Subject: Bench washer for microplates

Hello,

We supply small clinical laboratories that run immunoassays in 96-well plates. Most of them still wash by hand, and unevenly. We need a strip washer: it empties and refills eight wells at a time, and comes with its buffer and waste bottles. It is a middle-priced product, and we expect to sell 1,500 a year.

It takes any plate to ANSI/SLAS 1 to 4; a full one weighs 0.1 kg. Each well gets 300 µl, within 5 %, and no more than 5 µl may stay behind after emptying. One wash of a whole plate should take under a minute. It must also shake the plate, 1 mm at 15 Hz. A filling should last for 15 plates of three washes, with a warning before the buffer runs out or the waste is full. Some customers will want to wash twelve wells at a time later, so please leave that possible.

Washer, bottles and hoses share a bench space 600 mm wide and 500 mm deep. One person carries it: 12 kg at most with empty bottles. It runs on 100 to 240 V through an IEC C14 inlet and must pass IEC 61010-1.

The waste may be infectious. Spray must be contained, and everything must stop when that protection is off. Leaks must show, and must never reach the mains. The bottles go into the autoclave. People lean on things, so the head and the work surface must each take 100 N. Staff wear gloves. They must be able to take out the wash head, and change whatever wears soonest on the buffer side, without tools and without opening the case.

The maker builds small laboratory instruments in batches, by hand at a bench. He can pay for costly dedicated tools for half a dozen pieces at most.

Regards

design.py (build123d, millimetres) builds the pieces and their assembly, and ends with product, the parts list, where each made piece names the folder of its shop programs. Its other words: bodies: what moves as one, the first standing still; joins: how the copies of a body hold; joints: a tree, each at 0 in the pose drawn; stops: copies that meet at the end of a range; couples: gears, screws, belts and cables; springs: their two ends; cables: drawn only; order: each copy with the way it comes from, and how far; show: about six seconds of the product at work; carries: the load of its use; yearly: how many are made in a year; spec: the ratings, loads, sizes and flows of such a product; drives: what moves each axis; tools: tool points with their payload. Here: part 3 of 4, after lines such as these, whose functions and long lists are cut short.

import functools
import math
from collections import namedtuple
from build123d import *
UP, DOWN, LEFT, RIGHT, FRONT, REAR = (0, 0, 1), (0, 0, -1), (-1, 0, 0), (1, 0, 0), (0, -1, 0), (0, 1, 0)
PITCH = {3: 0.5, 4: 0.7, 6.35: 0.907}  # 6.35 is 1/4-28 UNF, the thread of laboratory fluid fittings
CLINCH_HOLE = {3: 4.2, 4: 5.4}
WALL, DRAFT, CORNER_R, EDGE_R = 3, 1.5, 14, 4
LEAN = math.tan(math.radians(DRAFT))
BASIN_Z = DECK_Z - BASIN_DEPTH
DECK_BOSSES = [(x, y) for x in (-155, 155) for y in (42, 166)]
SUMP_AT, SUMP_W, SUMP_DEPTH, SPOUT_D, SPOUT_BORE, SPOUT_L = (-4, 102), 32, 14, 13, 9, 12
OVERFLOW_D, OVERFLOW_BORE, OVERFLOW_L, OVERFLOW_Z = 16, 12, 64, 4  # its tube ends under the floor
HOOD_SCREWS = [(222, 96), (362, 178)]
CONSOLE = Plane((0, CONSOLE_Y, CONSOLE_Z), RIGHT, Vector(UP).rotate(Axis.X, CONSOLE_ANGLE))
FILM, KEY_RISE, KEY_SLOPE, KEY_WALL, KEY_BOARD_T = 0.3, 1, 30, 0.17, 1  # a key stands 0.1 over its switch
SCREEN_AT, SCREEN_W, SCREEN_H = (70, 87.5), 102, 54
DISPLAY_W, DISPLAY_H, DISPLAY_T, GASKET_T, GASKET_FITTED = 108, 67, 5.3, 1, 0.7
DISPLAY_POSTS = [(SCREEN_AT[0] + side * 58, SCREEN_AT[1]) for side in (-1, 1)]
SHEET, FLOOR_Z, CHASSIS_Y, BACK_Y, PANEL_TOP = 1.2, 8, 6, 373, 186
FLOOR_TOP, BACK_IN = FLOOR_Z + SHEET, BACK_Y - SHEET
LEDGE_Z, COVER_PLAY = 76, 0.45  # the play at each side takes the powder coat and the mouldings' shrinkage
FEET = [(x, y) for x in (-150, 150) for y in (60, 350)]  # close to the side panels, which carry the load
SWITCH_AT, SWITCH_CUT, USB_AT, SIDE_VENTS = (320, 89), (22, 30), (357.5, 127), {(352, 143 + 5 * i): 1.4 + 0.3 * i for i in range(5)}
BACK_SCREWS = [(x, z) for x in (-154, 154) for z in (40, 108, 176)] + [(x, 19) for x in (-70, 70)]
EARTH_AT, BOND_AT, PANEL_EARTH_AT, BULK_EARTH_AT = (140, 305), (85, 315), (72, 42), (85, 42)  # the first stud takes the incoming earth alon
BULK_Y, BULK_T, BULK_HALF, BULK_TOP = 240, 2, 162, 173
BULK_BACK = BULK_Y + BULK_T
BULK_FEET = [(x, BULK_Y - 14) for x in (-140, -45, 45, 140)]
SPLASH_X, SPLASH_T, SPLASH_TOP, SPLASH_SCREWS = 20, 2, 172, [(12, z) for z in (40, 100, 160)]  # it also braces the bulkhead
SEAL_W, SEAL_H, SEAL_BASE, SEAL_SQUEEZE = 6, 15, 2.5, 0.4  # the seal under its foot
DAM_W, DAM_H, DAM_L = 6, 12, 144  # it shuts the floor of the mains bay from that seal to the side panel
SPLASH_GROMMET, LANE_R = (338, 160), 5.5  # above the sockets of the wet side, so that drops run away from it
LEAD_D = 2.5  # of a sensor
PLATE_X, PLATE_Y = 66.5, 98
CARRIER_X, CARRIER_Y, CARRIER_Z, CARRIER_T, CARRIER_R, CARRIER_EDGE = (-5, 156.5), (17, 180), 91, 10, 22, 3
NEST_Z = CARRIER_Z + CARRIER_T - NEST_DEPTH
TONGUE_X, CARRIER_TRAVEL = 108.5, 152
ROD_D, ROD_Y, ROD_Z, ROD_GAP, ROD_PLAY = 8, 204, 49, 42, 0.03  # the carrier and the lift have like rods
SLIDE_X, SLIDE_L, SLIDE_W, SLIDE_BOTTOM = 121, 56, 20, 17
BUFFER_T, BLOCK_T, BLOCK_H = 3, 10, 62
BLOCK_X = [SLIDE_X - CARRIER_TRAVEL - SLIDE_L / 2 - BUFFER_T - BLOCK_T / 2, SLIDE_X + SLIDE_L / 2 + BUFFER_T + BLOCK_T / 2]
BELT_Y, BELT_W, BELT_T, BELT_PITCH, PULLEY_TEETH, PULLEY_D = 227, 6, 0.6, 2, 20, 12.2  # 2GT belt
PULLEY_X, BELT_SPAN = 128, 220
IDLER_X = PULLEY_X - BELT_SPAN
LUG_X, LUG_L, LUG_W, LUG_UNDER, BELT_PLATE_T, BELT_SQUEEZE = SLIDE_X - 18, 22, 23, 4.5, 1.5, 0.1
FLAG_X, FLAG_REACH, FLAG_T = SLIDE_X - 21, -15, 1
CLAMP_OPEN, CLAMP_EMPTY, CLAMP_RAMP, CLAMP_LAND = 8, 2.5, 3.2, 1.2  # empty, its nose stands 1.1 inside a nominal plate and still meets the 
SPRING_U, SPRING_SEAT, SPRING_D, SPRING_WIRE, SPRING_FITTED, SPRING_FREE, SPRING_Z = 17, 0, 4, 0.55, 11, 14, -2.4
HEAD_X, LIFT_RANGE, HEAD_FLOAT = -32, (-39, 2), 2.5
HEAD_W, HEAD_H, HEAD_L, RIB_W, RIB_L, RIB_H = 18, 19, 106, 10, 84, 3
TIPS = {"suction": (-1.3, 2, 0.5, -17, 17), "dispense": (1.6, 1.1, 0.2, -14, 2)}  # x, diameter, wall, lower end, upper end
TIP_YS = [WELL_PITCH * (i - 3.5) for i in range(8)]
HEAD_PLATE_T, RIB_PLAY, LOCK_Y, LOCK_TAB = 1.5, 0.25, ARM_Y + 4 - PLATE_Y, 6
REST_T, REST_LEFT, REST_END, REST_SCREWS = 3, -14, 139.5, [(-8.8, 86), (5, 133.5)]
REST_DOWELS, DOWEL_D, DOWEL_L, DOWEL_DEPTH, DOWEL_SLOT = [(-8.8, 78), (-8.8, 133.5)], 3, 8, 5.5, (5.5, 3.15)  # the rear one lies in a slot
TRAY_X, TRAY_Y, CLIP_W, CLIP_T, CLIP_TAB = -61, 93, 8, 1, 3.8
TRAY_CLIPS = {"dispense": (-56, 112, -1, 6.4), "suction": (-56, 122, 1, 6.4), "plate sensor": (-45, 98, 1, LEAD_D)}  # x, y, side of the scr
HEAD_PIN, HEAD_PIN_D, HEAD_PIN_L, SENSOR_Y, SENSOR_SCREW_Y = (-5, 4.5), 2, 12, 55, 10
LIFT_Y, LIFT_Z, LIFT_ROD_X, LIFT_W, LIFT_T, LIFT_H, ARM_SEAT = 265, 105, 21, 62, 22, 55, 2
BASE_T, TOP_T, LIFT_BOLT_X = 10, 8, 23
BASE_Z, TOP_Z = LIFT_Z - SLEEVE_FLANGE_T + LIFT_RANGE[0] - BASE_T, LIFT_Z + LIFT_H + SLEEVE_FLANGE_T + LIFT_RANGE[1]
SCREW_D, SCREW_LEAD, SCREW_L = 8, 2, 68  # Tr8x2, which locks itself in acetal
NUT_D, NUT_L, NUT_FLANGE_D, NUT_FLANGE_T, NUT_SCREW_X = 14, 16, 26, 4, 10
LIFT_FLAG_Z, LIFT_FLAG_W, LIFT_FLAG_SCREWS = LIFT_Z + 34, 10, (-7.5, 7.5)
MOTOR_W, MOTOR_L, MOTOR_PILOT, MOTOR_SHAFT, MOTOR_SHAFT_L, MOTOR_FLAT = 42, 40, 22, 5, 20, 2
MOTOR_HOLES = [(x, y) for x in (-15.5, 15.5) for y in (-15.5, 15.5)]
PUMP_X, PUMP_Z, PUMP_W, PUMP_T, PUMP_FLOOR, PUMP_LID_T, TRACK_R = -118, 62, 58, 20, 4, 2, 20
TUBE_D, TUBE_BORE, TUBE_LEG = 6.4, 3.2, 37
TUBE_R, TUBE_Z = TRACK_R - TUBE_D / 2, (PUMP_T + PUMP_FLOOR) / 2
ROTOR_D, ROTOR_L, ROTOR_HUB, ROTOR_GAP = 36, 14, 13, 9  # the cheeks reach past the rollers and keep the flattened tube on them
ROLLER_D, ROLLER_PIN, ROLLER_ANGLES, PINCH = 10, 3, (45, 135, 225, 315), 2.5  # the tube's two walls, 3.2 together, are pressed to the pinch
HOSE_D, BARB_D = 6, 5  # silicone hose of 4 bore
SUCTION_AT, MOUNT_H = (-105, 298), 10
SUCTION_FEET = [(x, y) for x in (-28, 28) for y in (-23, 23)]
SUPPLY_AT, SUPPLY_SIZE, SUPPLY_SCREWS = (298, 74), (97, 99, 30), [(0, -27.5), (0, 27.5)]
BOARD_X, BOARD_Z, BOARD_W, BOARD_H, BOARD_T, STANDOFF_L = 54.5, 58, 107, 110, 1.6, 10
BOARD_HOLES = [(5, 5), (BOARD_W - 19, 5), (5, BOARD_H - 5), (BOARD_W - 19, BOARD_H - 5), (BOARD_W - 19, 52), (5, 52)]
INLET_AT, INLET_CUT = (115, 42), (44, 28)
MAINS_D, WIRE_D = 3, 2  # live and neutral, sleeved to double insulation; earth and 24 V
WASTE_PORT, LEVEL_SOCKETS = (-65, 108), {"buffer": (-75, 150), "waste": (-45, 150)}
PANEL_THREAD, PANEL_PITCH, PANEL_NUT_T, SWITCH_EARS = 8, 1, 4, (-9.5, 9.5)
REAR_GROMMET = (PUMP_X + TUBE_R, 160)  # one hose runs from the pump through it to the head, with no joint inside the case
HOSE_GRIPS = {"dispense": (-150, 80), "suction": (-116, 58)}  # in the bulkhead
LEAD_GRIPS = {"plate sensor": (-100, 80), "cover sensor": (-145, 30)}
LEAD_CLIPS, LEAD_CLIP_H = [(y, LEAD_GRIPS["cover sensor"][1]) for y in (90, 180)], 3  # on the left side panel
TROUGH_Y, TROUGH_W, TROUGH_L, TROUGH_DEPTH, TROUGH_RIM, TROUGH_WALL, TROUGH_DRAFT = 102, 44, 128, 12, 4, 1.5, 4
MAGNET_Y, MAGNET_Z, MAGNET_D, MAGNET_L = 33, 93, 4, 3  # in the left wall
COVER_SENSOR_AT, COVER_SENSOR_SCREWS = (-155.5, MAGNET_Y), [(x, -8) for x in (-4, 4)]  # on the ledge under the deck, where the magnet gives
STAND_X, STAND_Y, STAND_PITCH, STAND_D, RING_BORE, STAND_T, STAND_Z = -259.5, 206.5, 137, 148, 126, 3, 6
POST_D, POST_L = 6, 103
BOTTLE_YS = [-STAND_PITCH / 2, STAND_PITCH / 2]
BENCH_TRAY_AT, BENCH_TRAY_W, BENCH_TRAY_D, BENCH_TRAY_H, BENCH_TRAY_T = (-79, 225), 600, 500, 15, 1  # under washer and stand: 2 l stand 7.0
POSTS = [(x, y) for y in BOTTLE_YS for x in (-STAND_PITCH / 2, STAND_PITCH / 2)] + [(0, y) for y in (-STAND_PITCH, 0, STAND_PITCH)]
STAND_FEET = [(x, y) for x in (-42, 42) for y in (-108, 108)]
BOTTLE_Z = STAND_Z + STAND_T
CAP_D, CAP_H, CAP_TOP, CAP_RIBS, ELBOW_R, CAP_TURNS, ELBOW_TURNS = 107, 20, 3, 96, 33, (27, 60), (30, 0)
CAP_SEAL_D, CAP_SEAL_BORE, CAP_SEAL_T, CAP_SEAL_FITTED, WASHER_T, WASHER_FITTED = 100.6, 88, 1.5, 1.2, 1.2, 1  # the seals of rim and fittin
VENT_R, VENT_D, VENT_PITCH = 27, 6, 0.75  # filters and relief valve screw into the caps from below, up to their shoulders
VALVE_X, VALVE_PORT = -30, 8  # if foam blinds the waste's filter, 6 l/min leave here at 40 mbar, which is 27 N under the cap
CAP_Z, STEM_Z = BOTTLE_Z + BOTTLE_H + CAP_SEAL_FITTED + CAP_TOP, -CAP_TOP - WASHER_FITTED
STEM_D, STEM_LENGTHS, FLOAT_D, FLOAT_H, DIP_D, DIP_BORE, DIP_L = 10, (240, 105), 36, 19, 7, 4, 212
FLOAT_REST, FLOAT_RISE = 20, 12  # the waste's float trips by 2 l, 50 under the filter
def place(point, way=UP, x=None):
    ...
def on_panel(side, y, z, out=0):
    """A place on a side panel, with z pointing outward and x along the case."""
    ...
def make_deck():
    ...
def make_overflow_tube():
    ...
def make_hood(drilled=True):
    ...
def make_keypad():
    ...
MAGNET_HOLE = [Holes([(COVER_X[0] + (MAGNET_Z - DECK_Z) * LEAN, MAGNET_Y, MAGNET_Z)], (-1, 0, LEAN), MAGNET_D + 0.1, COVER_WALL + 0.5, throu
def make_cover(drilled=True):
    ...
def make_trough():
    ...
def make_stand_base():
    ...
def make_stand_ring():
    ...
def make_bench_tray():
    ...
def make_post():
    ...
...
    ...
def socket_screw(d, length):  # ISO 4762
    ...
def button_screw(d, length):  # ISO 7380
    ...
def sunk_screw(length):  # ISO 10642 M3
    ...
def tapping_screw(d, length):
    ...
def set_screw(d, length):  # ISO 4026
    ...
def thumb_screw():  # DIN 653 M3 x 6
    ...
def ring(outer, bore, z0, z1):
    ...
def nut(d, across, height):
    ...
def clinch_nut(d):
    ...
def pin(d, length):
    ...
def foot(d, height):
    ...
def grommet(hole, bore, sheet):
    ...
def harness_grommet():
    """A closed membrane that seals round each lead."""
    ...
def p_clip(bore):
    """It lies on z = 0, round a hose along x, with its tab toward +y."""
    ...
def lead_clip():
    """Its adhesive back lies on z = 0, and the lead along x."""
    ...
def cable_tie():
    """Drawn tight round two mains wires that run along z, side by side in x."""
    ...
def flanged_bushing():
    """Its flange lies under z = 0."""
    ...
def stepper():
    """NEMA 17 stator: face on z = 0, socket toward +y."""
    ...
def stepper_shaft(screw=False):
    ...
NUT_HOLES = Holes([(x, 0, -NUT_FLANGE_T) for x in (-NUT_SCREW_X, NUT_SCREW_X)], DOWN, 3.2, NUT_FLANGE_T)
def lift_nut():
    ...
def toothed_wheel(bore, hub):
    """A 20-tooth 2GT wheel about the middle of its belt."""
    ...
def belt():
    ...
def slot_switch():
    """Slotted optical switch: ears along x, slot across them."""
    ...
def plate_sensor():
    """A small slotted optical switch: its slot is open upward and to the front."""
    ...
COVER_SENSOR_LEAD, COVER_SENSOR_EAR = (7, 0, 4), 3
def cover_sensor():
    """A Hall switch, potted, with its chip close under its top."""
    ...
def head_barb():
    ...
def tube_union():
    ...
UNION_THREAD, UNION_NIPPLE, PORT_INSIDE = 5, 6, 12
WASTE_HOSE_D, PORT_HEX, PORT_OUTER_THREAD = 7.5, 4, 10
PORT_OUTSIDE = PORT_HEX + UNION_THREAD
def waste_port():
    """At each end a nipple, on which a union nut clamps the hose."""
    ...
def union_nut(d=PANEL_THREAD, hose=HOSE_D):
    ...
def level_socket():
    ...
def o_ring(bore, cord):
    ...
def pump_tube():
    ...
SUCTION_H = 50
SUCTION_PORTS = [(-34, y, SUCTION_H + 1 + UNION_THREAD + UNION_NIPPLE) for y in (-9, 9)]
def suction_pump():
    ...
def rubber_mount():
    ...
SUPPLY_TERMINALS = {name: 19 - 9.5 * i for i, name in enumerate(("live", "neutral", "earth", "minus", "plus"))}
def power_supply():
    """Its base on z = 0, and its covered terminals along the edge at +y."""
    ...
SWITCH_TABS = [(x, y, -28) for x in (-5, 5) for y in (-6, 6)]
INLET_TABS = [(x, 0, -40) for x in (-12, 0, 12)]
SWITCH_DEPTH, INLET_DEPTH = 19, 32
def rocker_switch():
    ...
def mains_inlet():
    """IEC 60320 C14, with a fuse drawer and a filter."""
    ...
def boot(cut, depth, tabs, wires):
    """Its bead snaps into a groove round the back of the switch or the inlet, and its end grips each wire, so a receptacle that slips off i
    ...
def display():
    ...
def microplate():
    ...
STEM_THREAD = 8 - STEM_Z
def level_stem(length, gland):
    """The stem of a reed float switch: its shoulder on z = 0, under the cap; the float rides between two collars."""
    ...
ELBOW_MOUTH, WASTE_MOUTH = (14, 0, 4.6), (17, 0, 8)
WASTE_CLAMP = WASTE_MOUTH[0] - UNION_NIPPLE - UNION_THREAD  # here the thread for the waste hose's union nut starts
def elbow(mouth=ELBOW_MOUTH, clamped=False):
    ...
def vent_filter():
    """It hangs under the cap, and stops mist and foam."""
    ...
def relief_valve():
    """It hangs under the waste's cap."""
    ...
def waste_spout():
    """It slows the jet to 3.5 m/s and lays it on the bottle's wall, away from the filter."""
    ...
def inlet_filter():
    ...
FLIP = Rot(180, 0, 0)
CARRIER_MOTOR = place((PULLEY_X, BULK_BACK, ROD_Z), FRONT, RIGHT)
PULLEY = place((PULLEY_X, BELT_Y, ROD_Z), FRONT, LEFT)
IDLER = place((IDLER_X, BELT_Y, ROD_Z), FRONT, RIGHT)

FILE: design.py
SLIDE = Pos(SLIDE_X, ROD_Y, ROD_Z)
LUG = Pos(LUG_X, BELT_Y, ROD_Z)
LIFT, LIFT_BASE, LIFT_TOP = (Pos(HEAD_X, LIFT_Y, z) for z in (LIFT_Z, BASE_Z, TOP_Z))
PUMP_MOTOR, ROTOR = PUMP_AT * Pos(0, 0, -SHEET) * Rot(0, 0, -90), PUMP_AT * Pos(0, 0, ROTOR_Z)
SUCTION = Pos(*SUCTION_AT, FLOOR_TOP + MOUNT_H)
SUPPLY = place((SPLASH_X + SPLASH_T, *SUPPLY_AT), RIGHT, REAR)
BOARD = place((BOARD_X, BACK_Y - STANDOFF_L, BOARD_Z), FRONT, RIGHT)
INLET, SWITCH = place((INLET_AT[0], BACK_Y, INLET_AT[1]), REAR, RIGHT), on_panel(1, *SWITCH_AT)
HOME_SWITCHES = [place((CARRIER_HOME[0], BULK_Y, CARRIER_HOME[1]), FRONT, UP), place((SPLASH_X, *LIFT_HOME), LEFT, REAR)]
EARTHS = [Pos(*EARTH_AT, FLOOR_TOP), place((PANEL_EARTH_AT[0], BACK_IN, PANEL_EARTH_AT[1]), FRONT, RIGHT), Pos(*BOND_AT, FLOOR_TOP),
          place((BULK_EARTH_AT[0], BULK_BACK, BULK_EARTH_AT[1]), REAR, LEFT)]
# The tags' teeth bite the sheet, which is masked bare round each stud, and under the carrier's motor. Toothed washers bond the rod blocks to the bulkhead.
EARTH_TAGS = [*EARTHS, EARTHS[2] * Pos(0, 0, 1), EARTHS[2] * Pos(0, 0, 2)]
EARTH_LOCKS = [at * Pos(0, 0, tags) for at, tags in zip(EARTHS, (1, 1, 3, 1))]
# Live and neutral are tied together between inlet and switch, behind the switch, and at the supply's terminals.
PAIR_Y = SUPPLY_AT[0] + (SUPPLY_TERMINALS["live"] + SUPPLY_TERMINALS["neutral"]) / 2
TIES = [place((INLET_AT[0] + INLET_TABS[0][0] + MAINS_D / 2, 304, 60), UP, LEFT), place((82, PAIR_Y, 94), RIGHT, REAR), place((47, PAIR_Y, 141), RIGHT, REAR)]
KEY_BOARD = Location(CONSOLE) * Pos(0, 0, -FILM - KEY_BOARD_T)
DISPLAY = KEY_BOARD * Pos(*SCREEN_AT, -GASKET_FITTED)
DISPLAY_POST_L = GASKET_FITTED + DISPLAY_T
STAND = Pos(STAND_X, STAND_Y, BOTTLE_Z)
CAPS = [Pos(STAND_X, STAND_Y + y, CAP_Z) * Rot(0, 0, turn) for y, turn in zip(BOTTLE_YS, CAP_TURNS)]
ELBOWS = [cap * Pos(ELBOW_R, 0, WASHER_FITTED) * Rot(0, 0, turn) for cap, turn in zip(CAPS, ELBOW_TURNS)]
HEAD_PORTS = {way: [HEAD_AT * place(p, way) for p in HEAD_END_HOLES[way][0].points] for way in (FRONT, REAR)}
TUBE_ENDS = [PUMP_AT * place((x, -TUBE_LEG, TUBE_Z), FRONT) for x in (-TUBE_R, TUBE_R)]
REAR_FITTINGS = [place((x, BACK_Y, z), REAR) for x, z in (WASTE_PORT, *LEVEL_SOCKETS.values())]
SENSOR, REST = HEAD_AT * Pos(HEAD_PIN[0], SENSOR_Y), HEAD_AT * Pos(0, 0, -REST_T)
CLIPS = {name: HEAD_AT * Pos(x, y) * Rot(0, 0, 90 - 90 * side) for name, (x, y, side, _) in TRAY_CLIPS.items()}
COVER_SENSOR, PANEL_CLIPS = Pos(*COVER_SENSOR_AT, LEDGE_Z), [on_panel(-1, y, z, -SHEET) * FLIP for y, z in LEAD_CLIPS]
ROD_L, LIFT_ROD_L = BLOCK_X[1] - BLOCK_X[0] + BLOCK_T, TOP_Z + TOP_T - BASE_Z


def mouths(frame, holes, sunk=0):
    """Where screws stand in a group of holes."""
    return [frame * place(p, holes.way) * Pos(0, 0, -(holes.bore[1] if holes.bore else sunk)) for p in holes.points]


def on_bulkhead(points, way=FRONT):
    return [place((x, BULK_Y if way == FRONT else BULK_BACK, z), way) for x, z in points]


def on_rear_panel(points, way=REAR):
    return [place((x, BACK_Y if way == REAR else BACK_IN, z), way) for x, z in points]


if __name__ == "__main__":
    post, block, buffer, roller, plug = make_post(), make_rod_block(), make_buffer(), make_roller(), make_plug()
    bottle, cap_seal, suction_tip, dispense_tip = wide_mouth_bottle(), make_cap_seal(), make_suction_tip(), make_dispense_tip()
    bushing, lift_bushing, lock_washer = ring(BUSH_D, ROD_D, 0, BUSH_L), flanged_bushing(), ring(8, 4.3, 0, 0.5)
    panel_nut, level_float = nut(PANEL_THREAD, 12, PANEL_NUT_T), ring(FLOAT_D, STEM_D + 1, 0, FLOAT_H)
    assembly = Compound(children=[
        Location() * make_chassis(),  # Chassis-1
        Location() * make_deck(),  # Deck-1
        Location() * make_hood(),  # Hood-1
        Location() * make_cover(),  # Aerosol cover-1
        mouths(Location(), MAGNET_HOLE[0], MAGNET_L)[0] * ring(MAGNET_D, 0, 0, MAGNET_L),  # Cover magnet-1
        COVER_SENSOR * cover_sensor(),  # Cover sensor-1
        *[COVER_SENSOR * Pos(x, y, COVER_SENSOR_EAR) * button_screw(3, 6) for x, y in COVER_SENSOR_SCREWS],  # Ledge screw
        *[COVER_SENSOR * Pos(x, y, -SHEET) * FLIP * clinch_nut(3) for x, y in COVER_SENSOR_SCREWS],  # Ledge nut
        *[at * lead_clip() for at in PANEL_CLIPS],  # Panel clip
        Pos(HEAD_X, TROUGH_Y, BASIN_Z) * make_trough(),  # Priming trough-1
        Pos(*SUMP_AT, OVERFLOW_Z) * make_overflow_tube(),  # Overflow tube-1
        Location() * make_rear_panel(),  # Rear panel-1
        Location() * make_bulkhead(),  # Bulkhead-1
        Location() * make_splash_wall(),  # Splash wall-1
        place((SPLASH_X + SPLASH_T / 2, BULK_BACK + SEAL_L, FLOOR_TOP - SEAL_SQUEEZE), FRONT, RIGHT) * make_wall_seal(),  # Wall seal-1

        place((SPLASH_X + (SPLASH_T + SEAL_W) / 2, BULK_BACK + DAM_W / 2, FLOOR_TOP + DAM_H / 2), RIGHT, REAR) * make_floor_dam(),  # Floor dam-1
        *[Pos(x, y, FLOOR_Z) * foot(20, FLOOR_Z - BENCH_TRAY_T) for x, y in FEET],  # Foot
        *[on_panel(side, y, z, -SHEET) * FLIP * clinch_nut(3) for side in (-1, 1) for y, z in HOOD_SCREWS],  # Hood nut
        *[on_panel(side, y, z, WALL + COVER_PLAY) * button_screw(3, 6) for side in (-1, 1) for y, z in HOOD_SCREWS],  # Hood screw
        *[place((x, BACK_IN - SHEET, z), FRONT) * clinch_nut(3) for x, z in BACK_SCREWS],  # Rear nut
        *[place((x, BACK_Y, z), REAR) * button_screw(3, 6) for x, z in BACK_SCREWS + SPLASH_SCREWS],  # Rear screw
        *[place((x, y, z), way) * clinch_nut(3) for y, way in ((BULK_BACK + SPLASH_T, REAR), (BACK_IN - SPLASH_T, FRONT)) for x, z in SPLASH_SCREWS],  # Wall nut
        *[at * button_screw(3, 6) for at in on_bulkhead(SPLASH_SCREWS)],  # Wall screw
        *[Pos(x, y, FLOOR_TOP + BULK_T) * clinch_nut(4) for x, y in BULK_FEET],  # Floor nut
        *[place((x, y, FLOOR_Z), DOWN) * button_screw(4, 6) for x, y in BULK_FEET],  # Floor screw
        *[place((x, y, LEDGE_Z - SHEET), DOWN) * tapping_screw(2.9, 9.5) for x, y in DECK_BOSSES],  # Deck screw
        *[at * Pos(0, 0, -BULK_T) * grommet(GROMMET_HOLE, HOSE_D, BULK_T) for at in on_bulkhead(HOSE_GRIPS.values())],  # Hose grommet
        *[at * Pos(0, 0, -BULK_T) * grommet(LEAD_GRIP_HOLE, LEAD_D, BULK_T) for at in on_bulkhead(LEAD_GRIPS.values())],  # Lead grip
        on_rear_panel([REAR_GROMMET], FRONT)[0] * Pos(0, 0, -SHEET) * grommet(GROMMET_HOLE, HOSE_D, SHEET),  # Rear grommet-1
        place((SPLASH_X, *SPLASH_GROMMET), RIGHT, REAR) * harness_grommet(),  # Harness grommet-1

        CARRIER_AT * make_carrier(),  # Carrier-1
        Pos(PLATE_X, PLATE_Y, NEST_Z) * microplate(),  # Microplate-1
        CLAMP * make_clamp(),  # Plate clamp-1
        CLAMP * place((SPRING_U, SPRING_SEAT, SPRING_Z), FRONT) * make_clamp_spring(),  # Clamp spring-1
        CLAMP * Pos(0, 0, -CLAMP_STEM) * FLIP * ring(7, 3.2, 0, 0.5),  # Clamp washer-1
        CLAMP * Pos(0, 0, -CLAMP_STEM - 0.5) * FLIP * tapping_screw(2.2, 6.5),  # Clamp screw-1
        *[at * socket_screw(4, 12) for at in mouths(CARRIER_AT, CARRIER_TOP_HOLES[1])],  # Carrier screw
        *[at * pin(3, 12) for at in mouths(SLIDE, SLIDE_TOP_HOLES[1], 6)],  # Carrier dowel
        SLIDE * make_carrier_slide(),  # Carrier slide-1
        *[SLIDE * place((SLIDE_L / 2 - depth, 0, ROD_ZS[i]), RIGHT) * bushing for i, depth in ((1, SLIDE_BORES[1].bore[1]), (1, BUSH_L), (0, SLIDE_BORES[0].bore[1]))],  # Carrier bushing
        SLIDE * place((SLIDE_L / 2 - BUSH_L, 0, ROD_ZS[1]), LEFT) * ring(BUSH_D - 0.1, BUSH_SHOULDER_D, 0, BUSH_GAP),  # Distance ring-1
        *[place((BLOCK_X[0] - BLOCK_T / 2, ROD_Y, ROD_Z + z), RIGHT) * pin(ROD_D - ROD_PLAY, ROD_L) for z in ROD_ZS],  # Carrier rod
        *[Pos(x, ROD_Y, ROD_Z) * block for x in BLOCK_X],  # Rod block
        *[at * set_screw(4, 6) for x in BLOCK_X for at in mouths(Pos(x, ROD_Y, ROD_Z), BLOCK_FRONT_HOLES[0], ROD_PLAY / 2)],  # Rod set screw
        *[at * lock_washer for at in on_bulkhead(BLOCK_BOLTS, REAR)],  # Block washer
        *[at * Pos(0, 0, 0.5) * socket_screw(4, 10) for at in on_bulkhead(BLOCK_BOLTS, REAR)],  # Block screw
        *[place((x + way[0] * BLOCK_T / 2, ROD_Y, ROD_Z + ROD_ZS[1]), way) * buffer for x, way in zip(BLOCK_X, (RIGHT, LEFT))],  # End buffer
        LUG * make_belt_lug(),  # Belt lug-1
        *[at * socket_screw(3, 20) for at in mouths(SLIDE, SLIDE_FRONT_HOLES[0])],  # Lug screw
        LUG * Pos(0, 0, LUG_TOP) * make_belt_plate(),  # Belt plate-1
        *[at * button_screw(3, 10) for at in mouths(LUG, LUG_TOP_HOLES[0], -BELT_PLATE_T)],  # Belt screw
        Pos(FLAG_X, ROD_Y, CARRIER_Z) * make_carrier_flag(),  # Carrier flag-1
        *[at * button_screw(3, 6) for at in mouths(SLIDE, SLIDE_TOP_HOLES[2], -FLAG_T) + mouths(LIFT, LIFT_REAR_HOLES[1], -FLAG_T)],  # Flag screw
        CARRIER_MOTOR * stepper(),  # Carrier motor-1
        CARRIER_MOTOR * Rot(0, 0, 180) * stepper_shaft(),  # Carrier motor shaft-1
        *[at * button_screw(3, 6) for at in on_bulkhead(MOTOR_SCREWS["carrier"]) + on_rear_panel(MOTOR_SCREWS["pump"])],  # Motor screw
        PULLEY * toothed_wheel(MOTOR_SHAFT + 0.02, 8),  # Belt pulley-1
        PULLEY * place((0, -MOTOR_FLAT - 6, -7.5), FRONT) * set_screw(3, 6),  # Pulley set screw-1
        IDLER * toothed_wheel(7.06, 0.8),  # Idler wheel-1
        IDLER * ring(7, 4.05, -IDLER_W / 2, IDLER_W / 2),  # Idler sleeve-1
        place((IDLER_X, BULK_Y, ROD_Z), FRONT) * make_idler_spacer(),  # Idler spacer-1
        IDLER * Pos(0, 0, IDLER_W / 2) * socket_screw(4, 25),  # Idler screw-1
        place((IDLER_X, BULK_BACK, ROD_Z), REAR) * lock_washer,  # Idler washer-1
        place((IDLER_X, BULK_BACK + 0.5, ROD_Z), REAR) * nut(4, 7, 3.2),  # Idler nut-1
        IDLER * Pos(BELT_SPAN / 2, 0) * belt(),  # Belt-1
        *[at * slot_switch() for at in HOME_SWITCHES],  # Home switch
        *[at * Pos(x, 0, 3) * button_screw(3, 8) for at in HOME_SWITCHES for x in SWITCH_EARS],  # Switch screw
        *[at * Pos(x, 0, -sheet) * FLIP * clinch_nut(3) for at, sheet in zip(HOME_SWITCHES, (BULK_T, SPLASH_T)) for x in SWITCH_EARS],  # Switch nut

        HEAD_AT * make_arm(),  # Head arm-1
        HEAD_AT * make_head(),  # Wash head-1
        HEAD_AT * make_head_plate(),  # Head plate-1
        mouths(HEAD_AT, ARM_UNDER_HOLES[0], -HEAD_PLATE_T)[0] * thumb_screw(),  # Thumb screw-1
        REST * make_head_rest(),  # Head rest-1
        *[at * pin(DOWEL_D, DOWEL_L) for at in mouths(HEAD_AT, ARM_UNDER_HOLES[2], DOWEL_DEPTH)],  # Rest dowel
        *[at * sunk_screw(8) for at in mouths(HEAD_AT, ARM_UNDER_HOLES[1], -REST_T)],  # Rest screw
        SENSOR * plate_sensor(),  # Plate sensor-1
        SENSOR * Pos(0, SENSOR_SCREW_Y, -REST_T) * FLIP * sunk_screw(8),  # Sensor screw-1
        *[CLIPS[name] * p_clip(TRAY_CLIPS[name][3]) for name in HOSE_GRIPS],  # Hose clip
        CLIPS["plate sensor"] * p_clip(LEAD_D),  # Lead clip-1
        *[at * clinch_nut(3) for at in mouths(REST, CLIP_NUTS)],  # Clip nut
        *[at * FLIP * button_screw(3, 8) for at in mouths(REST, CLIP_NUTS, REST_T + 2 * CLIP_T)],  # Clip screw
        mouths(HEAD_AT, HEAD_PIN_HOLE[0], HEAD_PIN_L / 2)[0] * pin(HEAD_PIN_D, HEAD_PIN_L),  # Head pin-1
        *[HEAD_AT * Pos(TIPS["suction"][0], y, TIPS["suction"][3]) * Rot(0, 0, -90) * suction_tip for y in TIP_YS],  # Suction tip
        *[HEAD_AT * Pos(TIPS["dispense"][0], y, TIPS["dispense"][3]) * dispense_tip for y in TIP_YS],  # Dispense tip
        *[at * plug for at in HEAD_PORTS[FRONT]],  # Gallery plug
        *[at * head_barb() for at in HEAD_PORTS[REAR]],  # Head barb
        *[at * Pos(0, 0, -SEAL_SEAT[1] / 2) * o_ring(SEAL_BORE, 1.5) for at in HEAD_PORTS[FRONT] + HEAD_PORTS[REAR]],  # Port seal
        LIFT * make_lift_slide(),  # Lift slide-1
        *[LIFT * place((x, 0, z), way) * lift_bushing for x in LIFT_ROD_XS for z, way in ((0, UP), (LIFT_H, DOWN))],  # Lift bushing
        LIFT * lift_nut(),  # Lift nut-1
        *[at * button_screw(3, 10) for at in mouths(LIFT, NUT_HOLES)],  # Nut screw
        *[at * socket_screw(3, 25) for at in mouths(LIFT, LIFT_REAR_HOLES[0])],  # Arm screw
        place((HEAD_X, LIFT_Y + LIFT_T / 2, LIFT_FLAG_Z), REAR, RIGHT) * make_lift_flag(),  # Lift flag-1
        LIFT_BASE * make_lift_base(),  # Lift base-1
        LIFT_TOP * make_lift_top(),  # Lift top-1
        *[LIFT_BASE * Pos(x, 0) * pin(ROD_D - ROD_PLAY, LIFT_ROD_L) for x in LIFT_ROD_XS],  # Lift rod
        *[at * set_screw(4, 6) for at in mouths(LIFT_TOP, TOP_REAR_HOLES[0], ROD_PLAY / 2)],  # Lift set screw
        *[at * button_screw(4, 10) for at in on_bulkhead(LIFT_BOLTS)],  # Lift screw
        LIFT_BASE * stepper(),  # Lift motor-1
        LIFT_BASE * stepper_shaft(True),  # Lead screw-1
        *[at * socket_screw(3, 10) for at in mouths(LIFT_BASE, BASE_TOP_HOLES[2])],  # Lift motor screw

        PUMP_MOTOR * stepper(),  # Pump motor-1
        PUMP_MOTOR * Rot(0, 0, 90) * stepper_shaft(),  # Pump motor shaft-1
        PUMP_AT * make_pump_body(),  # Pump body-1
        PUMP_AT * Pos(0, 0, PUMP_T) * make_pump_lid(),  # Pump lid-1
        *[at * socket_screw(3, 20) for at in mouths(PUMP_AT, PUMP_TOP_HOLES[0])],  # Pump screw
        *[at * ring(INSERT_D, 3, -INSERT_L, 0) for at in mouths(PUMP_AT, PUMP_TOP_HOLES[1])],  # Lid insert
        *[at * thumb_screw() for at in mouths(PUMP_AT, PUMP_TOP_HOLES[1], -PUMP_LID_T)],  # Lid screw
        *[at * clinch_nut(3) for at in on_rear_panel(PUMP_NUTS, FRONT)],  # Pump nut
        ROTOR * make_rotor(),  # Pump rotor-1
        ROTOR * place((0, -MOTOR_FLAT - 4, ROTOR_L / 2), FRONT) * set_screw(3, 4),  # Rotor set screw-1
        *[ROTOR * Pos(x, y) * pin(ROLLER_PIN, ROTOR_L) for x, y in ROLLERS],  # Roller pin
        *[ROTOR * Pos(x, y, (ROTOR_L - ROLLER_L) / 2) * roller for x, y in ROLLERS],  # Pump roller
        PUMP_AT * Pos(0, 0, TUBE_Z) * pump_tube(),  # Pump tube-1
        *[at * tube_union() for at in TUBE_ENDS],  # Tube union
        SUCTION * suction_pump(),  # Suction pump-1
        *[SUCTION * Pos(x, y, -MOUNT_H) * rubber_mount() for x, y in SUCTION_FEET],  # Rubber mount
        *[SUCTION * Pos(x, y, -MOUNT_H - SHEET) * FLIP * button_screw(3, 6) for x, y in SUCTION_FEET],  # Mount screw
        REAR_FITTINGS[0] * waste_port(),  # Liquid port-1
        *[at * Pos(0, 0, -UNION_THREAD - UNION_NIPPLE) * union_nut() for at in [*[SUCTION * Pos(p) for p in SUCTION_PORTS], REAR_FITTINGS[0] * FLIP * Pos(0, 0, PORT_INSIDE + UNION_NIPPLE)]],  # Hose nut
        *[at * union_nut(PORT_OUTER_THREAD, WASTE_HOSE_D) for at in (REAR_FITTINGS[0] * Pos(0, 0, PORT_HEX), ELBOWS[1] * place((WASTE_CLAMP, 0, WASTE_MOUTH[2]), RIGHT))],  # Waste hose nut
        *[at * level_socket() for at in REAR_FITTINGS[1:]],  # Level socket
        *[at * Pos(0, 0, -SHEET) * FLIP * panel_nut for at in REAR_FITTINGS],  # Panel nut

        SUPPLY * power_supply(),  # Power supply-1
        *[SUPPLY * Pos(x, y, -SPLASH_T) * FLIP * button_screw(3, 5) for x, y in SUPPLY_SCREWS],  # Supply screw
        INLET * mains_inlet(),  # Mains inlet-1
        SWITCH * rocker_switch(),  # Mains switch-1
        INLET * boot(INLET_CUT, INLET_DEPTH, INLET_TABS, (MAINS_D, WIRE_D, MAINS_D)),  # Inlet boot-1
        SWITCH * boot(SWITCH_CUT, SWITCH_DEPTH, SWITCH_TABS, [MAINS_D] * 4),  # Switch boot-1
        *[at * cable_tie() for at in TIES],  # Cable tie
        *[at * Pos(0, 0, -sheet) * ring(4, 0, 0, 10) for at, sheet in zip(EARTHS, (SHEET, SHEET, SHEET, BULK_T))],  # Earth stud
        *[at * ring(12, 4.3, 0, 1) for at in EARTH_TAGS],  # Earth tag
        *[at * lock_washer for at in EARTH_LOCKS],  # Earth lock washer
        *[at * Pos(0, 0, 0.5) * nut(4, 7, 3.2) for at in EARTH_LOCKS],  # Earth nut
        BOARD * make_main_board(),  # Main board-1
        *[place((x, BACK_Y, z), FRONT) * ring(CLINCH_HOLE[3], 3, 0, STANDOFF_L) for x, z in STANDOFFS],  # Standoff
        *[BOARD * Pos(x, y, BOARD_T) * button_screw(3, 6) for x, y in BOARD_HOLES],  # Board screw
        KEY_BOARD * make_key_board(),  # Key board-1
        KEY_BOARD * Pos(0, 0, KEY_BOARD_T) * make_keypad(),  # Keypad film-1
        KEY_BOARD * Pos(*SCREEN_AT) * make_pane(),  # Display pane-1
        KEY_BOARD * Pos(*SCREEN_AT, -GASKET_T) * make_gasket(),  # Display gasket-1
        DISPLAY * display(),  # Display-1
        *[KEY_BOARD * Pos(x, s) * ring(6, 3, -DISPLAY_POST_L, 0) for x, s in DISPLAY_POSTS],  # Display post
        DISPLAY * Pos(0, 0, -DISPLAY_T - SHEET) * make_display_strap(),  # Display strap-1
        *[KEY_BOARD * Pos(x, s, -DISPLAY_POST_L - SHEET) * FLIP * button_screw(3, 6) for x, s in DISPLAY_POSTS],  # Strap screw

        STAND * FLIP * make_stand_base(),  # Stand base-1
        STAND * Pos(0, 0, POST_L) * make_stand_ring(),  # Stand ring-1
        *[STAND * Pos(x, y) * post for x, y in POSTS],  # Stand post
        *[STAND * Pos(x, y, -STAND_T) * FLIP * sunk_screw(8) for x, y in POSTS],  # Base screw
        *[STAND * Pos(x, y, POST_L + STAND_T) * sunk_screw(8) for x, y in POSTS],  # Ring screw
        *[STAND * Pos(x, y, -STAND_T) * foot(12, STAND_Z - BENCH_TRAY_T) for x, y in STAND_FEET],  # Stand foot
        Pos(*BENCH_TRAY_AT) * make_bench_tray(),  # Bench tray-1
        *[STAND * Pos(0, y) * Rot(0, 0, turn) * bottle for y, turn in zip(BOTTLE_YS, CAP_TURNS)],  # Bottle
        CAPS[0] * closure(CAP_PORTS),  # Bottle cap-1
        CAPS[1] * closure(WASTE_PORTS),  # Waste cap-1
        CAPS[1] * Pos(VALVE_X, 0, -CAP_TOP) * relief_valve(),  # Relief valve-1
        *[at * Pos(0, 0, -CAP_TOP - CAP_SEAL_T) * cap_seal for at in CAPS],  # Cap seal
        *[at * Pos(0, VENT_R, -CAP_TOP) * vent_filter() for at in CAPS],  # Vent filter
        CAPS[0] * Pos(0, 0, STEM_Z) * level_stem(STEM_LENGTHS[0], 9),  # Buffer level stem-1
        CAPS[0] * Pos(0, 0, STEM_Z + FLOAT_REST - STEM_LENGTHS[0]) * level_float,  # Buffer float-1
        CAPS[1] * Pos(0, 0, STEM_Z) * level_stem(STEM_LENGTHS[1], 0.5),  # Waste level stem-1
        CAPS[1] * Pos(0, 0, STEM_Z + FLOAT_REST - STEM_LENGTHS[1]) * level_float,  # Waste float-1
        *[at * Pos(0, 0, STEM_Z) * ring(16, PANEL_THREAD, 0, WASHER_T) for at in CAPS],  # Stem seal
        *[at * nut(PANEL_THREAD, 17, 8) for at in CAPS],  # Stem nut
        ELBOWS[0] * elbow(),  # Buffer elbow-1
        ELBOWS[1] * elbow(WASTE_MOUTH, True),  # Waste elbow-1
        *[at * Pos(0, 0, -WASHER_FITTED) * ring(22, PANEL_THREAD, 0, WASHER_T) for at in ELBOWS],  # Code ring
        *[at * Pos(0, 0, -WASHER_FITTED - CAP_TOP) * FLIP * panel_nut for at in ELBOWS],  # Elbow nut
        ELBOWS[0] * Pos(0, 0, -12 - DIP_L) * make_dip_tube(),  # Dip tube-1
        ELBOWS[0] * Pos(0, 0, -12 - DIP_L) * inlet_filter(),  # Inlet filter-1
        ELBOWS[1] * Pos(0, 0, -12) * waste_spout(),  # Waste spout-1
    ])


# ---------------------------------------------------------------- product

def copies(name, last, first=1):
    return [f"{name}-{i}" for i in range(first, last + 1)]


def point(frame, x=0, y=0, z=0):
    return [round(v, 3) for v in (frame * Pos(x, y, z)).position]


def tip_mouth(name):
    return point(HEAD_AT, TIPS[name][0], TIP_YS[0], TIPS[name][3] + 1.5)


def made(name, material, finish, **more):
    return {name: {"folder": name.lower().replace(" ", "_"), "material": material, "finish": finish, **more}}


def bought(what, *names, **more):
    return {name: {"bought": what, **more} for name in names}


def thread(male, d, pitch, z0, z1, x=0, y=0):
    return {"male": male, "d": d, "pitch": pitch, "from": [x, y, z0], "to": [x, y, z1]}


def fine(male, z0, z1):
    return [thread(male, PANEL_THREAD, PANEL_PITCH, z0, z1)]


ALLOY, STEEL, ACETAL = "aluminium 6061-T6", "steel DC01", "acetal (POM)"
WHITE, SNOW, DARK, BLACK = "#e6e8f0 plastic", "#fafafa plastic", "#3a3b3e paint", "#232426 anodised aluminium"
MOTOR_THREADS = [thread(False, 3, PITCH[3], 0, -5.5, x, y) for x, y in MOTOR_HOLES]
CAP_THREADS = [thread(False, VENT_D, VENT_PITCH, -CAP_TOP, 0, 0, VENT_R)]
WASTE_THREADS = [*CAP_THREADS, thread(False, VALVE_PORT, PANEL_PITCH, -CAP_TOP, 0, VALVE_X)]
STEPPER = "NEMA 17 stepper motor 1.8 deg, 1.2 A, 0.4 N m, for 24 V"

PIECES = {
    **made("Chassis", STEEL, DARK), **made("Rear panel", STEEL, DARK), **made("Bulkhead", STEEL, "black paint"), **made("Splash wall", "galvanised steel DX51D", "zinc steel"),
    **made("Deck", "PC-ABS V0", WHITE), **made("Hood", "PC-ABS V0", WHITE), **made("Aerosol cover", "PC", "clear #55565c"), **made("Priming trough", "PP", "#3f7fd0 plastic"),
    **made("Wall seal", "rubber EPDM", "black rubber"), **made("Display pane", "PC", "clear"), **made("Head rest", "aluminium 5052-H32", BLACK),
    **made("Keypad film", "PC", "#eef0f6 plastic"), **made("Display gasket", "foam", "black rubber"), **made("Display strap", "galvanised steel DX51D", "zinc steel"),
    **made("Main board", "FR4", "green plastic"), **made("Key board", "FR4", "green plastic"),
    **made("Carrier", ALLOY, BLACK), **made("Plate clamp", ACETAL, SNOW), **made("Clamp spring", "stainless steel 304", "stainless steel"),
    **made("Carrier slide", ALLOY, "aluminium"), **made("Rod block", ALLOY, "aluminium"), **made("Belt lug", ALLOY, "aluminium"), **made("End buffer", "rubber NBR", "black rubber"),
    **made("Belt plate", "stainless steel 304", "stainless steel"), **made("Carrier flag", "stainless steel 304", "stainless steel"), **made("Idler spacer", ALLOY, "aluminium"),
    **made("Head arm", ALLOY, BLACK), **made("Wash head", "PPSU", SNOW), **made("Head plate", "aluminium 5052-H32", BLACK),
    **made("Suction tip", "stainless steel 316", "stainless steel"), **made("Dispense tip", "stainless steel 316", "stainless steel"),
    **made("Gallery plug", ACETAL, "black plastic", threads=[thread(True, PORT_THREAD, PITCH[PORT_THREAD], -SEAL_SEAT[1], -PLUG_L)]),
    **made("Lift slide", ALLOY, "aluminium"), **made("Lift base", ALLOY, "aluminium"), **made("Lift top", ALLOY, "aluminium"), **made("Lift flag", "stainless steel 304", "stainless steel"),
    **made("Pump body", ACETAL, "black plastic"), **made("Pump lid", "aluminium 5052-H32", "aluminium"), **made("Pump rotor", ALLOY, "aluminium"), **made("Pump roller", ACETAL, "white plastic"),
    **made("Stand base", "aluminium 5052-H32", DARK), **made("Stand ring", "aluminium 5052-H32", DARK), **made("Stand post", "stainless steel 303", "stainless steel"),
    **made("Bench tray", "PP", "white plastic"),

    **made("Cap seal", "rubber EPDM", "white rubber"), **made("Dip tube", "silicone", "#e08a9a plastic"),
    **made("Overflow tube", "silicone", "white rubber"), **made("Floor dam", "rubber EPDM", "black rubber"),

    **bought("ISO7380 M3x6", "Hood screw", finish="stainless steel"),
    **bought("ISO7380 M3x6", "Rear screw", "Wall screw", "Flag screw", "Motor screw", "Mount screw", "Board screw", "Strap screw"),
    **bought("ISO7380 M3x6", "Ledge screw", finish="stainless steel"), **bought("ISO7380 M3x8", "Clip screw", finish="stainless steel"), **bought("MAGNET 4x3", "Cover magnet"),
    **bought("ISO2338 3x8", "Rest dowel", finish="stainless steel"), **bought("ISO2338 2x12", "Head pin", finish="stainless steel"), **bought("INSERT M3x6", "Lid insert"),
    **bought("ISO7380 M3x5", "Supply screw"), **bought("ISO7380 M3x8", "Switch screw"), **bought("ISO7380 M3x10", "Belt screw", "Nut screw"), **bought("ISO7380 M4x6", "Floor screw", finish="stainless steel"),
    **bought("ISO4762 M3x10", "Lift motor screw"), **bought("ISO4762 M3x20", "Lug screw", "Pump screw"), **bought("ISO4762 M3x25", "Arm screw"),
    **bought("ISO7380 M4x10", "Lift screw"), **bought("ISO4762 M4x10", "Block screw"), **bought("ISO4762 M4x12", "Carrier screw", finish="stainless steel"), **bought("ISO4762 M4x25", "Idler screw"),
    **bought("ISO10642 M3x8", "Base screw", "Ring screw", "Rest screw", "Sensor screw", finish="stainless steel"), **bought("TAPPING 2.9x9.5", "Deck screw"), **bought("TAPPING 2.2x6.5", "Clamp screw"),
    **bought("ISO4026 M4x6", "Rod set screw", "Lift set screw"), **bought("ISO4026 M3x6", "Pulley set screw"), **bought("ISO4026 M3x4", "Rotor set screw"),
    **bought("ISO4032 M4", "Idler nut", "Earth nut"), **bought("ISO7089 M3", "Clamp washer"),
    **bought("CLINCH M3", "Hood nut", "Rear nut", "Wall nut", "Switch nut", "Pump nut", "Ledge nut"), **bought("CLINCH M3", "Clip nut", finish="stainless steel"),
    **bought("CLINCH M4", "Floor nut"), **bought("STANDOFF M3x10", "Standoff"), **bought("STUD M4x10", "Earth stud"),
    **bought("ISO2338 3x12", "Carrier dowel"), **bought("ISO2338 3x14", "Roller pin"), **bought("ORING 5x1.5", "Port seal", material="rubber EPDM"),
    **bought("self-adhesive rubber foot 20 x 7", "Foot", material="rubber EPDM", finish="black rubber"),
    **bought("self-adhesive rubber foot 12 x 5", "Stand foot", material="rubber EPDM", finish="black rubber"),
    **bought("DIN 653 knurled thumb screw M3 x 6, black", "Thumb screw", "Lid screw", material="stainless steel 303", finish="blackened steel", threads=[thread(True, 3, PITCH[3], 0, -6)]),
    **bought("toothed ring terminal M4, tinned copper", "Earth tag", material="copper", finish="tin"),
    **bought("DIN 6798 A toothed lock washer M4", "Earth lock washer", "Idler washer", "Block washer", material="spring steel", finish="zinc steel"),
    **bought("solder-on threaded spacer M3 x 6", "Display post", material="brass C360", finish="tin", threads=[thread(False, 3, PITCH[3], -DISPLAY_POST_L, 0)]),
    **bought("rubber grommet 12 / 5.7, which grips a hose of 6", "Hose grommet", material="rubber EPDM", finish="black rubber"),
    **bought("rubber grommet 12 / 5.7 for thin sheet, which grips a hose of 6", "Rear grommet", material="rubber EPDM", finish="black rubber"),
    **bought("membrane grommet 22 for seven leads, IP54", "Harness grommet", material="rubber EPDM", finish="black rubber"),
    **bought("strain relief grommet 8 for a lead of 2.5", "Lead grip", material="TPE", finish="black rubber"),
    **bought("nylon P-clip 6.4", "Hose clip", material="PA6", finish="white plastic"), **bought("nylon P-clip 2.4", "Lead clip", material="PA6", finish="white plastic"),
    **bought("self-adhesive nylon cable clip 2.5", "Panel clip", material="PA6", finish="white plastic"), **bought("nylon cable tie 2.5 x 100", "Cable tie", material="PA6", finish="white plastic"),
    **bought("insulating boot for a C14 inlet, V0", "Inlet boot", material="TPE", finish="black rubber"),
    **bought("insulating boot for a rocker switch 22 x 30, V0", "Switch boot", material="TPE", finish="black rubber"),
    **bought("hardened ground stainless shaft 8 g6 x 234", "Carrier rod", material="stainless steel 420", finish="stainless steel"),
    **bought("hardened ground stainless shaft 8 g6 x 116", "Lift rod", material="stainless steel 420", finish="stainless steel"),
    **bought("linear ball bushing LM8UU", "Carrier bushing", material="bearing steel 100Cr6", finish="steel", grams=13),
    **bought("distance ring 15 x 11 x 6", "Distance ring", material=ALLOY, finish="aluminium"),
    **bought("self-lubricating polymer flange bushing 8 x 10 x 10, 35 MPa", "Lift bushing", material=ACETAL, finish="#e0d070 plastic"),
    **bought(STEPPER + ", carrier", "Carrier motor", finish="blackened steel", grams=280, threads=MOTOR_THREADS), **bought(STEPPER + ", carrier", "Carrier motor shaft", material="steel C45", finish="steel"),
    **bought(STEPPER + ", pump", "Pump motor", finish="blackened steel", grams=280, threads=MOTOR_THREADS), **bought(STEPPER + ", pump", "Pump motor shaft", material="steel C45", finish="steel"),
    **bought(STEPPER + ", with Tr8x2 screw shaft", "Lift motor", finish="blackened steel", grams=280, threads=MOTOR_THREADS),
    **bought(STEPPER + ", with Tr8x2 screw shaft", "Lead screw", material="stainless steel 303", finish="stainless steel", threads=[thread(True, SCREW_D, SCREW_LEAD, 2.1, SCREW_L)]),
    **bought("acetal flange nut Tr8x2", "Lift nut", material=ACETAL, finish="black plastic", threads=[thread(False, SCREW_D, SCREW_LEAD, -NUT_FLANGE_T, NUT_L - NUT_FLANGE_T)]),
    **bought("2GT timing pulley, 20 teeth, bore 5", "Belt pulley", material=ALLOY, finish="aluminium",
             threads=[{"male": False, "d": 3, "pitch": PITCH[3], "from": [0, -8, -7.5], "to": [0, -2.5, -7.5]}]),
    **bought("2GT idler pulley, 20 teeth, on two ball bearings, bore 4", "Idler wheel", "Idler sleeve", material=ALLOY, finish="aluminium"),
    **bought("2GT timing belt 6 wide, cut to 480", "Belt", material="rubber CR", finish="black rubber"),
    **bought("slotted optical switch 5 V, 3 mm gap", "Home switch", material="PC", finish="black plastic", grams=3),
    **bought("potted slotted optical switch 5 V, 3 mm gap, dark-on, with two pegs and lead", "Plate sensor", material="PC", finish="black plastic", grams=2, threads=[thread(False, 3, PITCH[3], 0, 6, 0, SENSOR_SCREW_Y)]),
    **bought("potted omnipolar Hall switch 5 V, 2 mT, open collector, with lead", "Cover sensor", material="PC", finish="black plastic", grams=2),
    **bought("PP nut M8x1", "Panel nut", "Elbow nut", material="PP", finish="white plastic", threads=fine(False, 0, PANEL_NUT_T)),
    **bought("PP nut M8x1, 17 across flats", "Stem nut", material="PP", finish="#efe9d8 plastic", threads=fine(False, 0, 8)),
    **bought("PP barb fitting 1/4-28 UNF, long thread, for 4 bore", "Head barb", material="PP", finish="white plastic", threads=[thread(True, PORT_THREAD, PITCH[PORT_THREAD], -SEAL_SEAT[1], -PLUG_L)]),
    **bought("long-life thermoplastic elastomer pump tube 3.2 x 6.4", "Pump tube", material="TPE", finish="#f0e6c8 plastic", tube=TUBE_D),
    **bought("PP barbed reducing union 4 to 3.2", "Tube union", material="PP", finish="white plastic"),
    **bought("PP bulkhead union M8x1 with two clamp nipples", "Liquid port", material="PP", finish="white plastic",
             threads=[*fine(True, -PORT_INSIDE, 0), thread(True, PORT_OUTER_THREAD, PANEL_PITCH, PORT_HEX, PORT_OUTSIDE)]),
    **bought("PP union nut M10x1 for hose 7.5 x 4", "Waste hose nut", material="PP", finish="white plastic", threads=[thread(False, PORT_OUTER_THREAD, PANEL_PITCH, 0, UNION_THREAD)]),
    **bought("PP union nut M8x1 for hose 6 x 4", "Hose nut", material="PP", finish="white plastic", threads=fine(False, 0, UNION_THREAD)),
    **bought("M8 three-pole panel socket with its plug", "Level socket", finish="black plastic", grams=6, threads=fine(True, -9, 0)),
    **bought("diaphragm pump for air and liquid, 24 V 10 W, 6 l/min", "Suction pump", finish="black plastic", grams=260,
             threads=[thread(False, 3, PITCH[3], 0, 5, x, y) for x, y in SUCTION_FEET] + [thread(True, PANEL_THREAD, PANEL_PITCH, SUCTION_H, z - UNION_NIPPLE, x, y) for x, y, z in SUCTION_PORTS]),
    **bought("rubber bobbin mount 10 x 10, M3", "Rubber mount", finish="black rubber", grams=3, threads=[thread(False, 3, PITCH[3], 0, 6), thread(True, 3, PITCH[3], MOUNT_H, MOUNT_H + 5)]),
    **bought("enclosed power supply 100-240 V to 24 V 3.2 A 75 W", "Power supply", finish="aluminium", grams=250, threads=[thread(False, 3, PITCH[3], 0, 5, x, y) for x, y in SUPPLY_SCREWS]),
    **bought("IEC C14 mains inlet 250 V with filter and fuse T2A, snap-in", "Mains inlet", material="PA6 V0", finish="black plastic", grams=50),
    **bought("two-pole rocker switch 250 V 10 A, snap-in 22 x 30", "Mains switch", material="PA6 V0", finish="black plastic", grams=12),
    **bought("4.3 inch TFT display module 480 x 272, SPI, 5 V 1 W", "Display", finish="#16304f plastic", grams=60),
    **bought("96-well microplate, flat bottom, ANSI/SLAS", "Microplate", material="PS", finish="clear #f4f6f8", prop=True),
    **bought("PP wide-mouth laboratory bottle 2 l, neck 100-415", "Bottle", material="PP", finish="clear #f0f0ec"),
    **bought("PP ribbed screw closure 100-415 with three ports", "Bottle cap", material="PP", finish=SNOW, threads=CAP_THREADS),
    **bought("PP ribbed screw closure 100-415 with four ports", "Waste cap", material="PP", finish=SNOW, threads=WASTE_THREADS),
    **bought("PP cartridge relief valve M8x1, EPDM disc, opens at 30 mbar, bore 6", "Relief valve", material="PP", finish=SNOW, threads=[thread(True, VALVE_PORT, PANEL_PITCH, 0, CAP_TOP)]),
    **bought("silicone reducing elbow 4 to 6", "Waste spout", material="silicone", finish="white rubber"),
    **bought("hydrophobic glass-fibre vent filter 0.3 um, 34 across, M6x0.75", "Vent filter", material="PP", finish="white plastic", threads=[thread(True, VENT_D, VENT_PITCH, 0, CAP_TOP)]),
    **bought("EPDM sealing washer 16 x 8 x 1.2", "Stem seal", material="rubber EPDM", finish="black rubber"),
    **bought("PP reed float switch, stem 240", "Buffer level stem", material="PP", finish="#2a3040 plastic", threads=fine(True, 0, STEM_THREAD)),
    **bought("PP reed float switch, stem 240", "Buffer float", finish="white plastic", grams=9),
    **bought("PP reed float switch, stem 105", "Waste level stem", material="PP", finish="#efe9d8 plastic", threads=fine(True, 0, STEM_THREAD)),
    **bought("PP reed float switch, stem 105", "Waste float", finish="white plastic", grams=9),
    **bought("PP barbed bulkhead elbow M8x1, blue", "Buffer elbow", material="PP", finish="#3f6fd0 plastic", threads=fine(True, -11, 0)),
    **bought("PP bulkhead elbow M8x1 with clamp nipple M10x1, natural", "Waste elbow", material="PP", finish="white plastic",
             threads=[*fine(True, -11, 0), {"male": True, "d": PORT_OUTER_THREAD, "pitch": PANEL_PITCH, "from": [WASTE_CLAMP, 0, WASTE_MOUTH[2]], "to": [WASTE_CLAMP + UNION_THREAD, 0, WASTE_MOUTH[2]]}]),
    **bought("coloured EPDM sealing washer 22 x 8 x 1.2", "Code ring", material="rubber EPDM", finish="#27324a rubber"),
    **bought("PP inlet filter 100 um with barb", "Inlet filter", material="PP", finish="white plastic"),
}

BODIES = {
    "frame": [],
    "carrier": ["Carrier-1", "Microplate-1", "Clamp spring-1", "Carrier slide-1", "Belt lug-1", "Belt plate-1", "Carrier flag-1", *copies("Carrier screw", 2), *copies("Carrier dowel", 2),
                *copies("Carrier bushing", 3), "Distance ring-1", *copies("Lug screw", 2), *copies("Belt screw", 2), *copies("Flag screw", 2)],
    "clamp": ["Plate clamp-1", "Clamp washer-1", "Clamp screw-1"],
    "pulley": ["Carrier motor shaft-1", "Belt pulley-1", "Pulley set screw-1"],
    "idler": ["Idler wheel-1"],
    "arm": ["Head arm-1", "Head plate-1", "Lift slide-1", "Lift nut-1", "Lift flag-1", "Thumb screw-1", *copies("Lift bushing", 4), *copies("Nut screw", 2),
            "Head rest-1", "Plate sensor-1", "Sensor screw-1", *copies("Rest screw", 2), *copies("Rest dowel", 2), *copies("Arm screw", 2), *copies("Flag screw", 4, 3),
            *copies("Hose clip", 2), "Lead clip-1", *copies("Clip nut", 3), *copies("Clip screw", 3)],
    "head": ["Wash head-1", "Head pin-1", *copies("Suction tip", 8), *copies("Dispense tip", 8), *copies("Gallery plug", 2), *copies("Head barb", 2), *copies("Port seal", 4)],
    "lead screw": ["Lead screw-1"],
    "rotor": ["Pump motor shaft-1", "Pump rotor-1", "Rotor set screw-1", *copies("Roller pin", 4)],
    "buffer float": ["Buffer float-1"],
    "waste float": ["Waste float-1"],
    **{f"roller {i}": [f"Pump roller-{i}"] for i in range(1, 5)},
}


def joined(how, to, *names):
    return [[name, to, how] for name in names]


# The ball bushings are set in retaining compound, the tips and the head's pin in wicking adhesive, the magnet in epoxy. The pump's rollers run on their pins in PTFE grease.
# Feet, film, key board, gasket, dam and panel clips have adhesive backs. Set screws, and the screws in slides, lug, blocks and motors, go in with thread locker.
JOINS = [
    *joined("press", "Chassis-1", *copies("Hood nut", 4), *copies("Rear nut", 8), *copies("Ledge nut", 2), "Earth stud-1", "Earth stud-3"),
    *joined("glue", "Chassis-1", *copies("Foot", 4), *copies("Panel clip", 2), "Floor dam-1"), ["Overflow tube-1", "Deck-1", "press"], ["Cover magnet-1", "Aerosol cover-1", "glue"],
    ["Inlet boot-1", "Mains inlet-1", "snap"], ["Switch boot-1", "Mains switch-1", "snap"],
    *joined("press", "Head arm-1", *copies("Rest dowel", 2)), *joined("press", "Head rest-1", *copies("Clip nut", 3)),
    *joined("press", "Splash wall-1", *copies("Wall nut", 6), *copies("Switch nut", 4, 3)), *joined("snap", "Splash wall-1", "Harness grommet-1"), ["Wall seal-1", "Splash wall-1", "glue"],
    *joined("press", "Bulkhead-1", *copies("Floor nut", 4), *copies("Switch nut", 2), "Earth stud-4"), *joined("snap", "Bulkhead-1", *copies("Hose grommet", 2), *copies("Lead grip", 2)),
    *joined("press", "Rear panel-1", *copies("Standoff", 6), *copies("Pump nut", 2), "Earth stud-2"), *joined("snap", "Rear panel-1", "Mains inlet-1", "Rear grommet-1"), ["Mains switch-1", "Chassis-1", "snap"],
    *joined("glue", "Carrier slide-1", *copies("Carrier bushing", 3)), *joined("press", "Carrier slide-1", *copies("Carrier dowel", 2)), *joined("press", "Carrier rod-2", *copies("End buffer", 2)),
    *joined("press", "Lift slide-1", *copies("Lift bushing", 4)), *joined("glue", "Wash head-1", "Head pin-1", *copies("Suction tip", 8), *copies("Dispense tip", 8)),
    *joined("press", "Pump rotor-1", *copies("Roller pin", 4)), *joined("press", "Pump tube-1", *copies("Tube union", 2)), *joined("press", "Pump body-1", *copies("Lid insert", 2)),
    ["Key board-1", "Hood-1", "glue"], *joined("glue", "Key board-1", "Keypad film-1", "Display gasket-1"), ["Display-1", "Display gasket-1", "glue"], ["Display pane-1", "Keypad film-1", "glue"],
    *joined("solder", "Key board-1", *copies("Display post", 2)),
    *joined("rests", "Deck-1", "Aerosol cover-1", "Priming trough-1"), ["Aerosol cover-1", "Hood-1", "rests"], ["Microplate-1", "Carrier-1", "rests"],
    *joined("glue", "Stand base-1", *copies("Stand foot", 4)), *joined("rests", "Stand base-1", *copies("Bottle", 2)),
    *joined("rests", "Bench tray-1", *copies("Foot", 4), *copies("Stand foot", 4)),
    *joined("press", "Dip tube-1", "Buffer elbow-1", "Inlet filter-1"),
    ["Cap seal-1", "Bottle cap-1", "press"], ["Cap seal-2", "Waste cap-1", "press"], ["Waste spout-1", "Waste elbow-1", "press"],
]


def hinge(name, on, moves, frame, axis=REAR, **more):
    return {"name": name, "type": "hinge", "on": on, "moves": moves, "at": point(frame), "axis": axis, **more}


JOINTS = [
    {"name": "carrier", "type": "slide", "on": "frame", "moves": "carrier", "at": point(SLIDE, z=ROD_ZS[1]), "axis": RIGHT, "range": [-CARRIER_TRAVEL, 0]},
    {"name": "lift", "type": "slide", "on": "frame", "moves": "arm", "at": point(LIFT, z=LIFT_H / 2), "axis": UP, "range": LIFT_RANGE},
    # Where the tips meet the bottom of a well or of the trough, the head stays and the arm goes on.
    {"name": "head float", "type": "slide", "on": "arm", "moves": "head", "at": point(HEAD_AT, z=HEAD_H / 2), "axis": UP, "range": [0, HEAD_FLOAT], "holds_by": "load"},
    hinge("dispense", "frame", "rotor", ROTOR), hinge("carrier pulley", "frame", "pulley", PULLEY), hinge("idler", "frame", "idler", IDLER),
    hinge("lift screw", "frame", "lead screw", LIFT_BASE, UP),
    hinge("plate clamp", "carrier", "clamp", CLAMP, UP, range=[-CLAMP_OPEN, 0]),  # without a plate it swings 2.6 degrees further, until its peg meets the carrier
    *[hinge(f"roller {i}", "rotor", f"roller {i}", ROTOR * Pos(x, y, ROTOR_L / 2)) for i, (x, y) in enumerate(ROLLERS, 1)],
    *[{"name": name, "type": "slide", "on": "frame", "moves": name, "at": point(at, z=FLOAT_REST - length), "axis": UP, "range": [0, FLOAT_RISE], "holds_by": "load"}
      for name, at, length in zip(("buffer float", "waste float"), CAPS, STEM_LENGTHS)],
]


def put(way, travel, *names):
    return {"put": list(names), "from": [round(v, 4) for v in way], "travel": travel}


def group(name, first, *steps):
    return {"group": name, "steps": [{"put": first if isinstance(first, list) else [first]}, *steps]}


OUT_LEFT, OUT_RIGHT, FROM_CONSOLE = (-1, 0, LEAN), (1, 0, LEAN), CONSOLE.z_dir
ORDER = [
    {"put": ["Chassis-1"]},
    put(-Vector(OUT_LEFT), 8, *copies("Hood nut", 2)), put(-Vector(OUT_RIGHT), 8, *copies("Hood nut", 4, 3)), put(FRONT, 8, *copies("Rear nut", 8)),
    put(DOWN, 15, "Earth stud-1", "Earth stud-3", *copies("Foot", 4)), put(UP, 15, "Earth tag-1", "Earth tag-3"), put(UP, 15, "Earth tag-5"), put(UP, 15, "Earth tag-6"),
    put(UP, 15, "Earth lock washer-1", "Earth lock washer-3"), put(UP, 15, "Earth nut-1", "Earth nut-3"),
    put(DOWN, 8, *copies("Ledge nut", 2)), put(UP, 10, "Cover sensor-1"), put(UP, 12, *copies("Ledge screw", 2)), put(-Vector(OUT_LEFT), 30, *copies("Panel clip", 2)),
    {"put": ["Floor dam-1"], "path": [[-8, 0, 8], [0, 0, 200]]},
    group("suction pump", "Suction pump-1", put(DOWN, 10, *copies("Rubber mount", 4)), put(UP, 15, *copies("Hose nut", 2))),
    put(UP, 200, "@suction pump"), put(DOWN, 12, *copies("Mount screw", 4)),
    group("carrier guide", "Carrier slide-1",
          put(RIGHT, 60, "Carrier bushing-1", "Carrier bushing-3"), put(RIGHT, 35, "Distance ring-1"), put(RIGHT, 30, "Carrier bushing-2"),
          put(UP, 15, *copies("Carrier dowel", 2), "Carrier flag-1"),
          put(UP, 12, *copies("Flag screw", 2)), put(REAR, 15, "Belt lug-1"), put(FRONT, 30, *copies("Lug screw", 2)), put(LEFT, 80, *copies("Carrier rod", 2)),
          put(LEFT, 20, "End buffer-1"), put(RIGHT, 20, "End buffer-2"), put(LEFT, 15, "Rod block-1"), put(RIGHT, 15, "Rod block-2"), put(FRONT, 12, *copies("Rod set screw", 4))),
    group("lift slide", "Lift slide-1",
          put(DOWN, 30, "Lift bushing-1", "Lift bushing-3", "Lift nut-1"), put(UP, 30, "Lift bushing-2", "Lift bushing-4"), put(DOWN, 15, *copies("Nut screw", 2)),
          put(REAR, 10, "Lift flag-1"), put(REAR, 12, *copies("Flag screw", 4, 3))),
    group("lift", "Lift base-1",
          put(DOWN, 75, "Lift motor-1", "Lead screw-1"), put(UP, 20, *copies("Lift motor screw", 4)), put(UP, 20, *copies("Lift rod", 2)), put(UP, 75, "@lift slide"),
          put(UP, 15, "Lift top-1"), put(REAR, 12, *copies("Lift set screw", 2))),
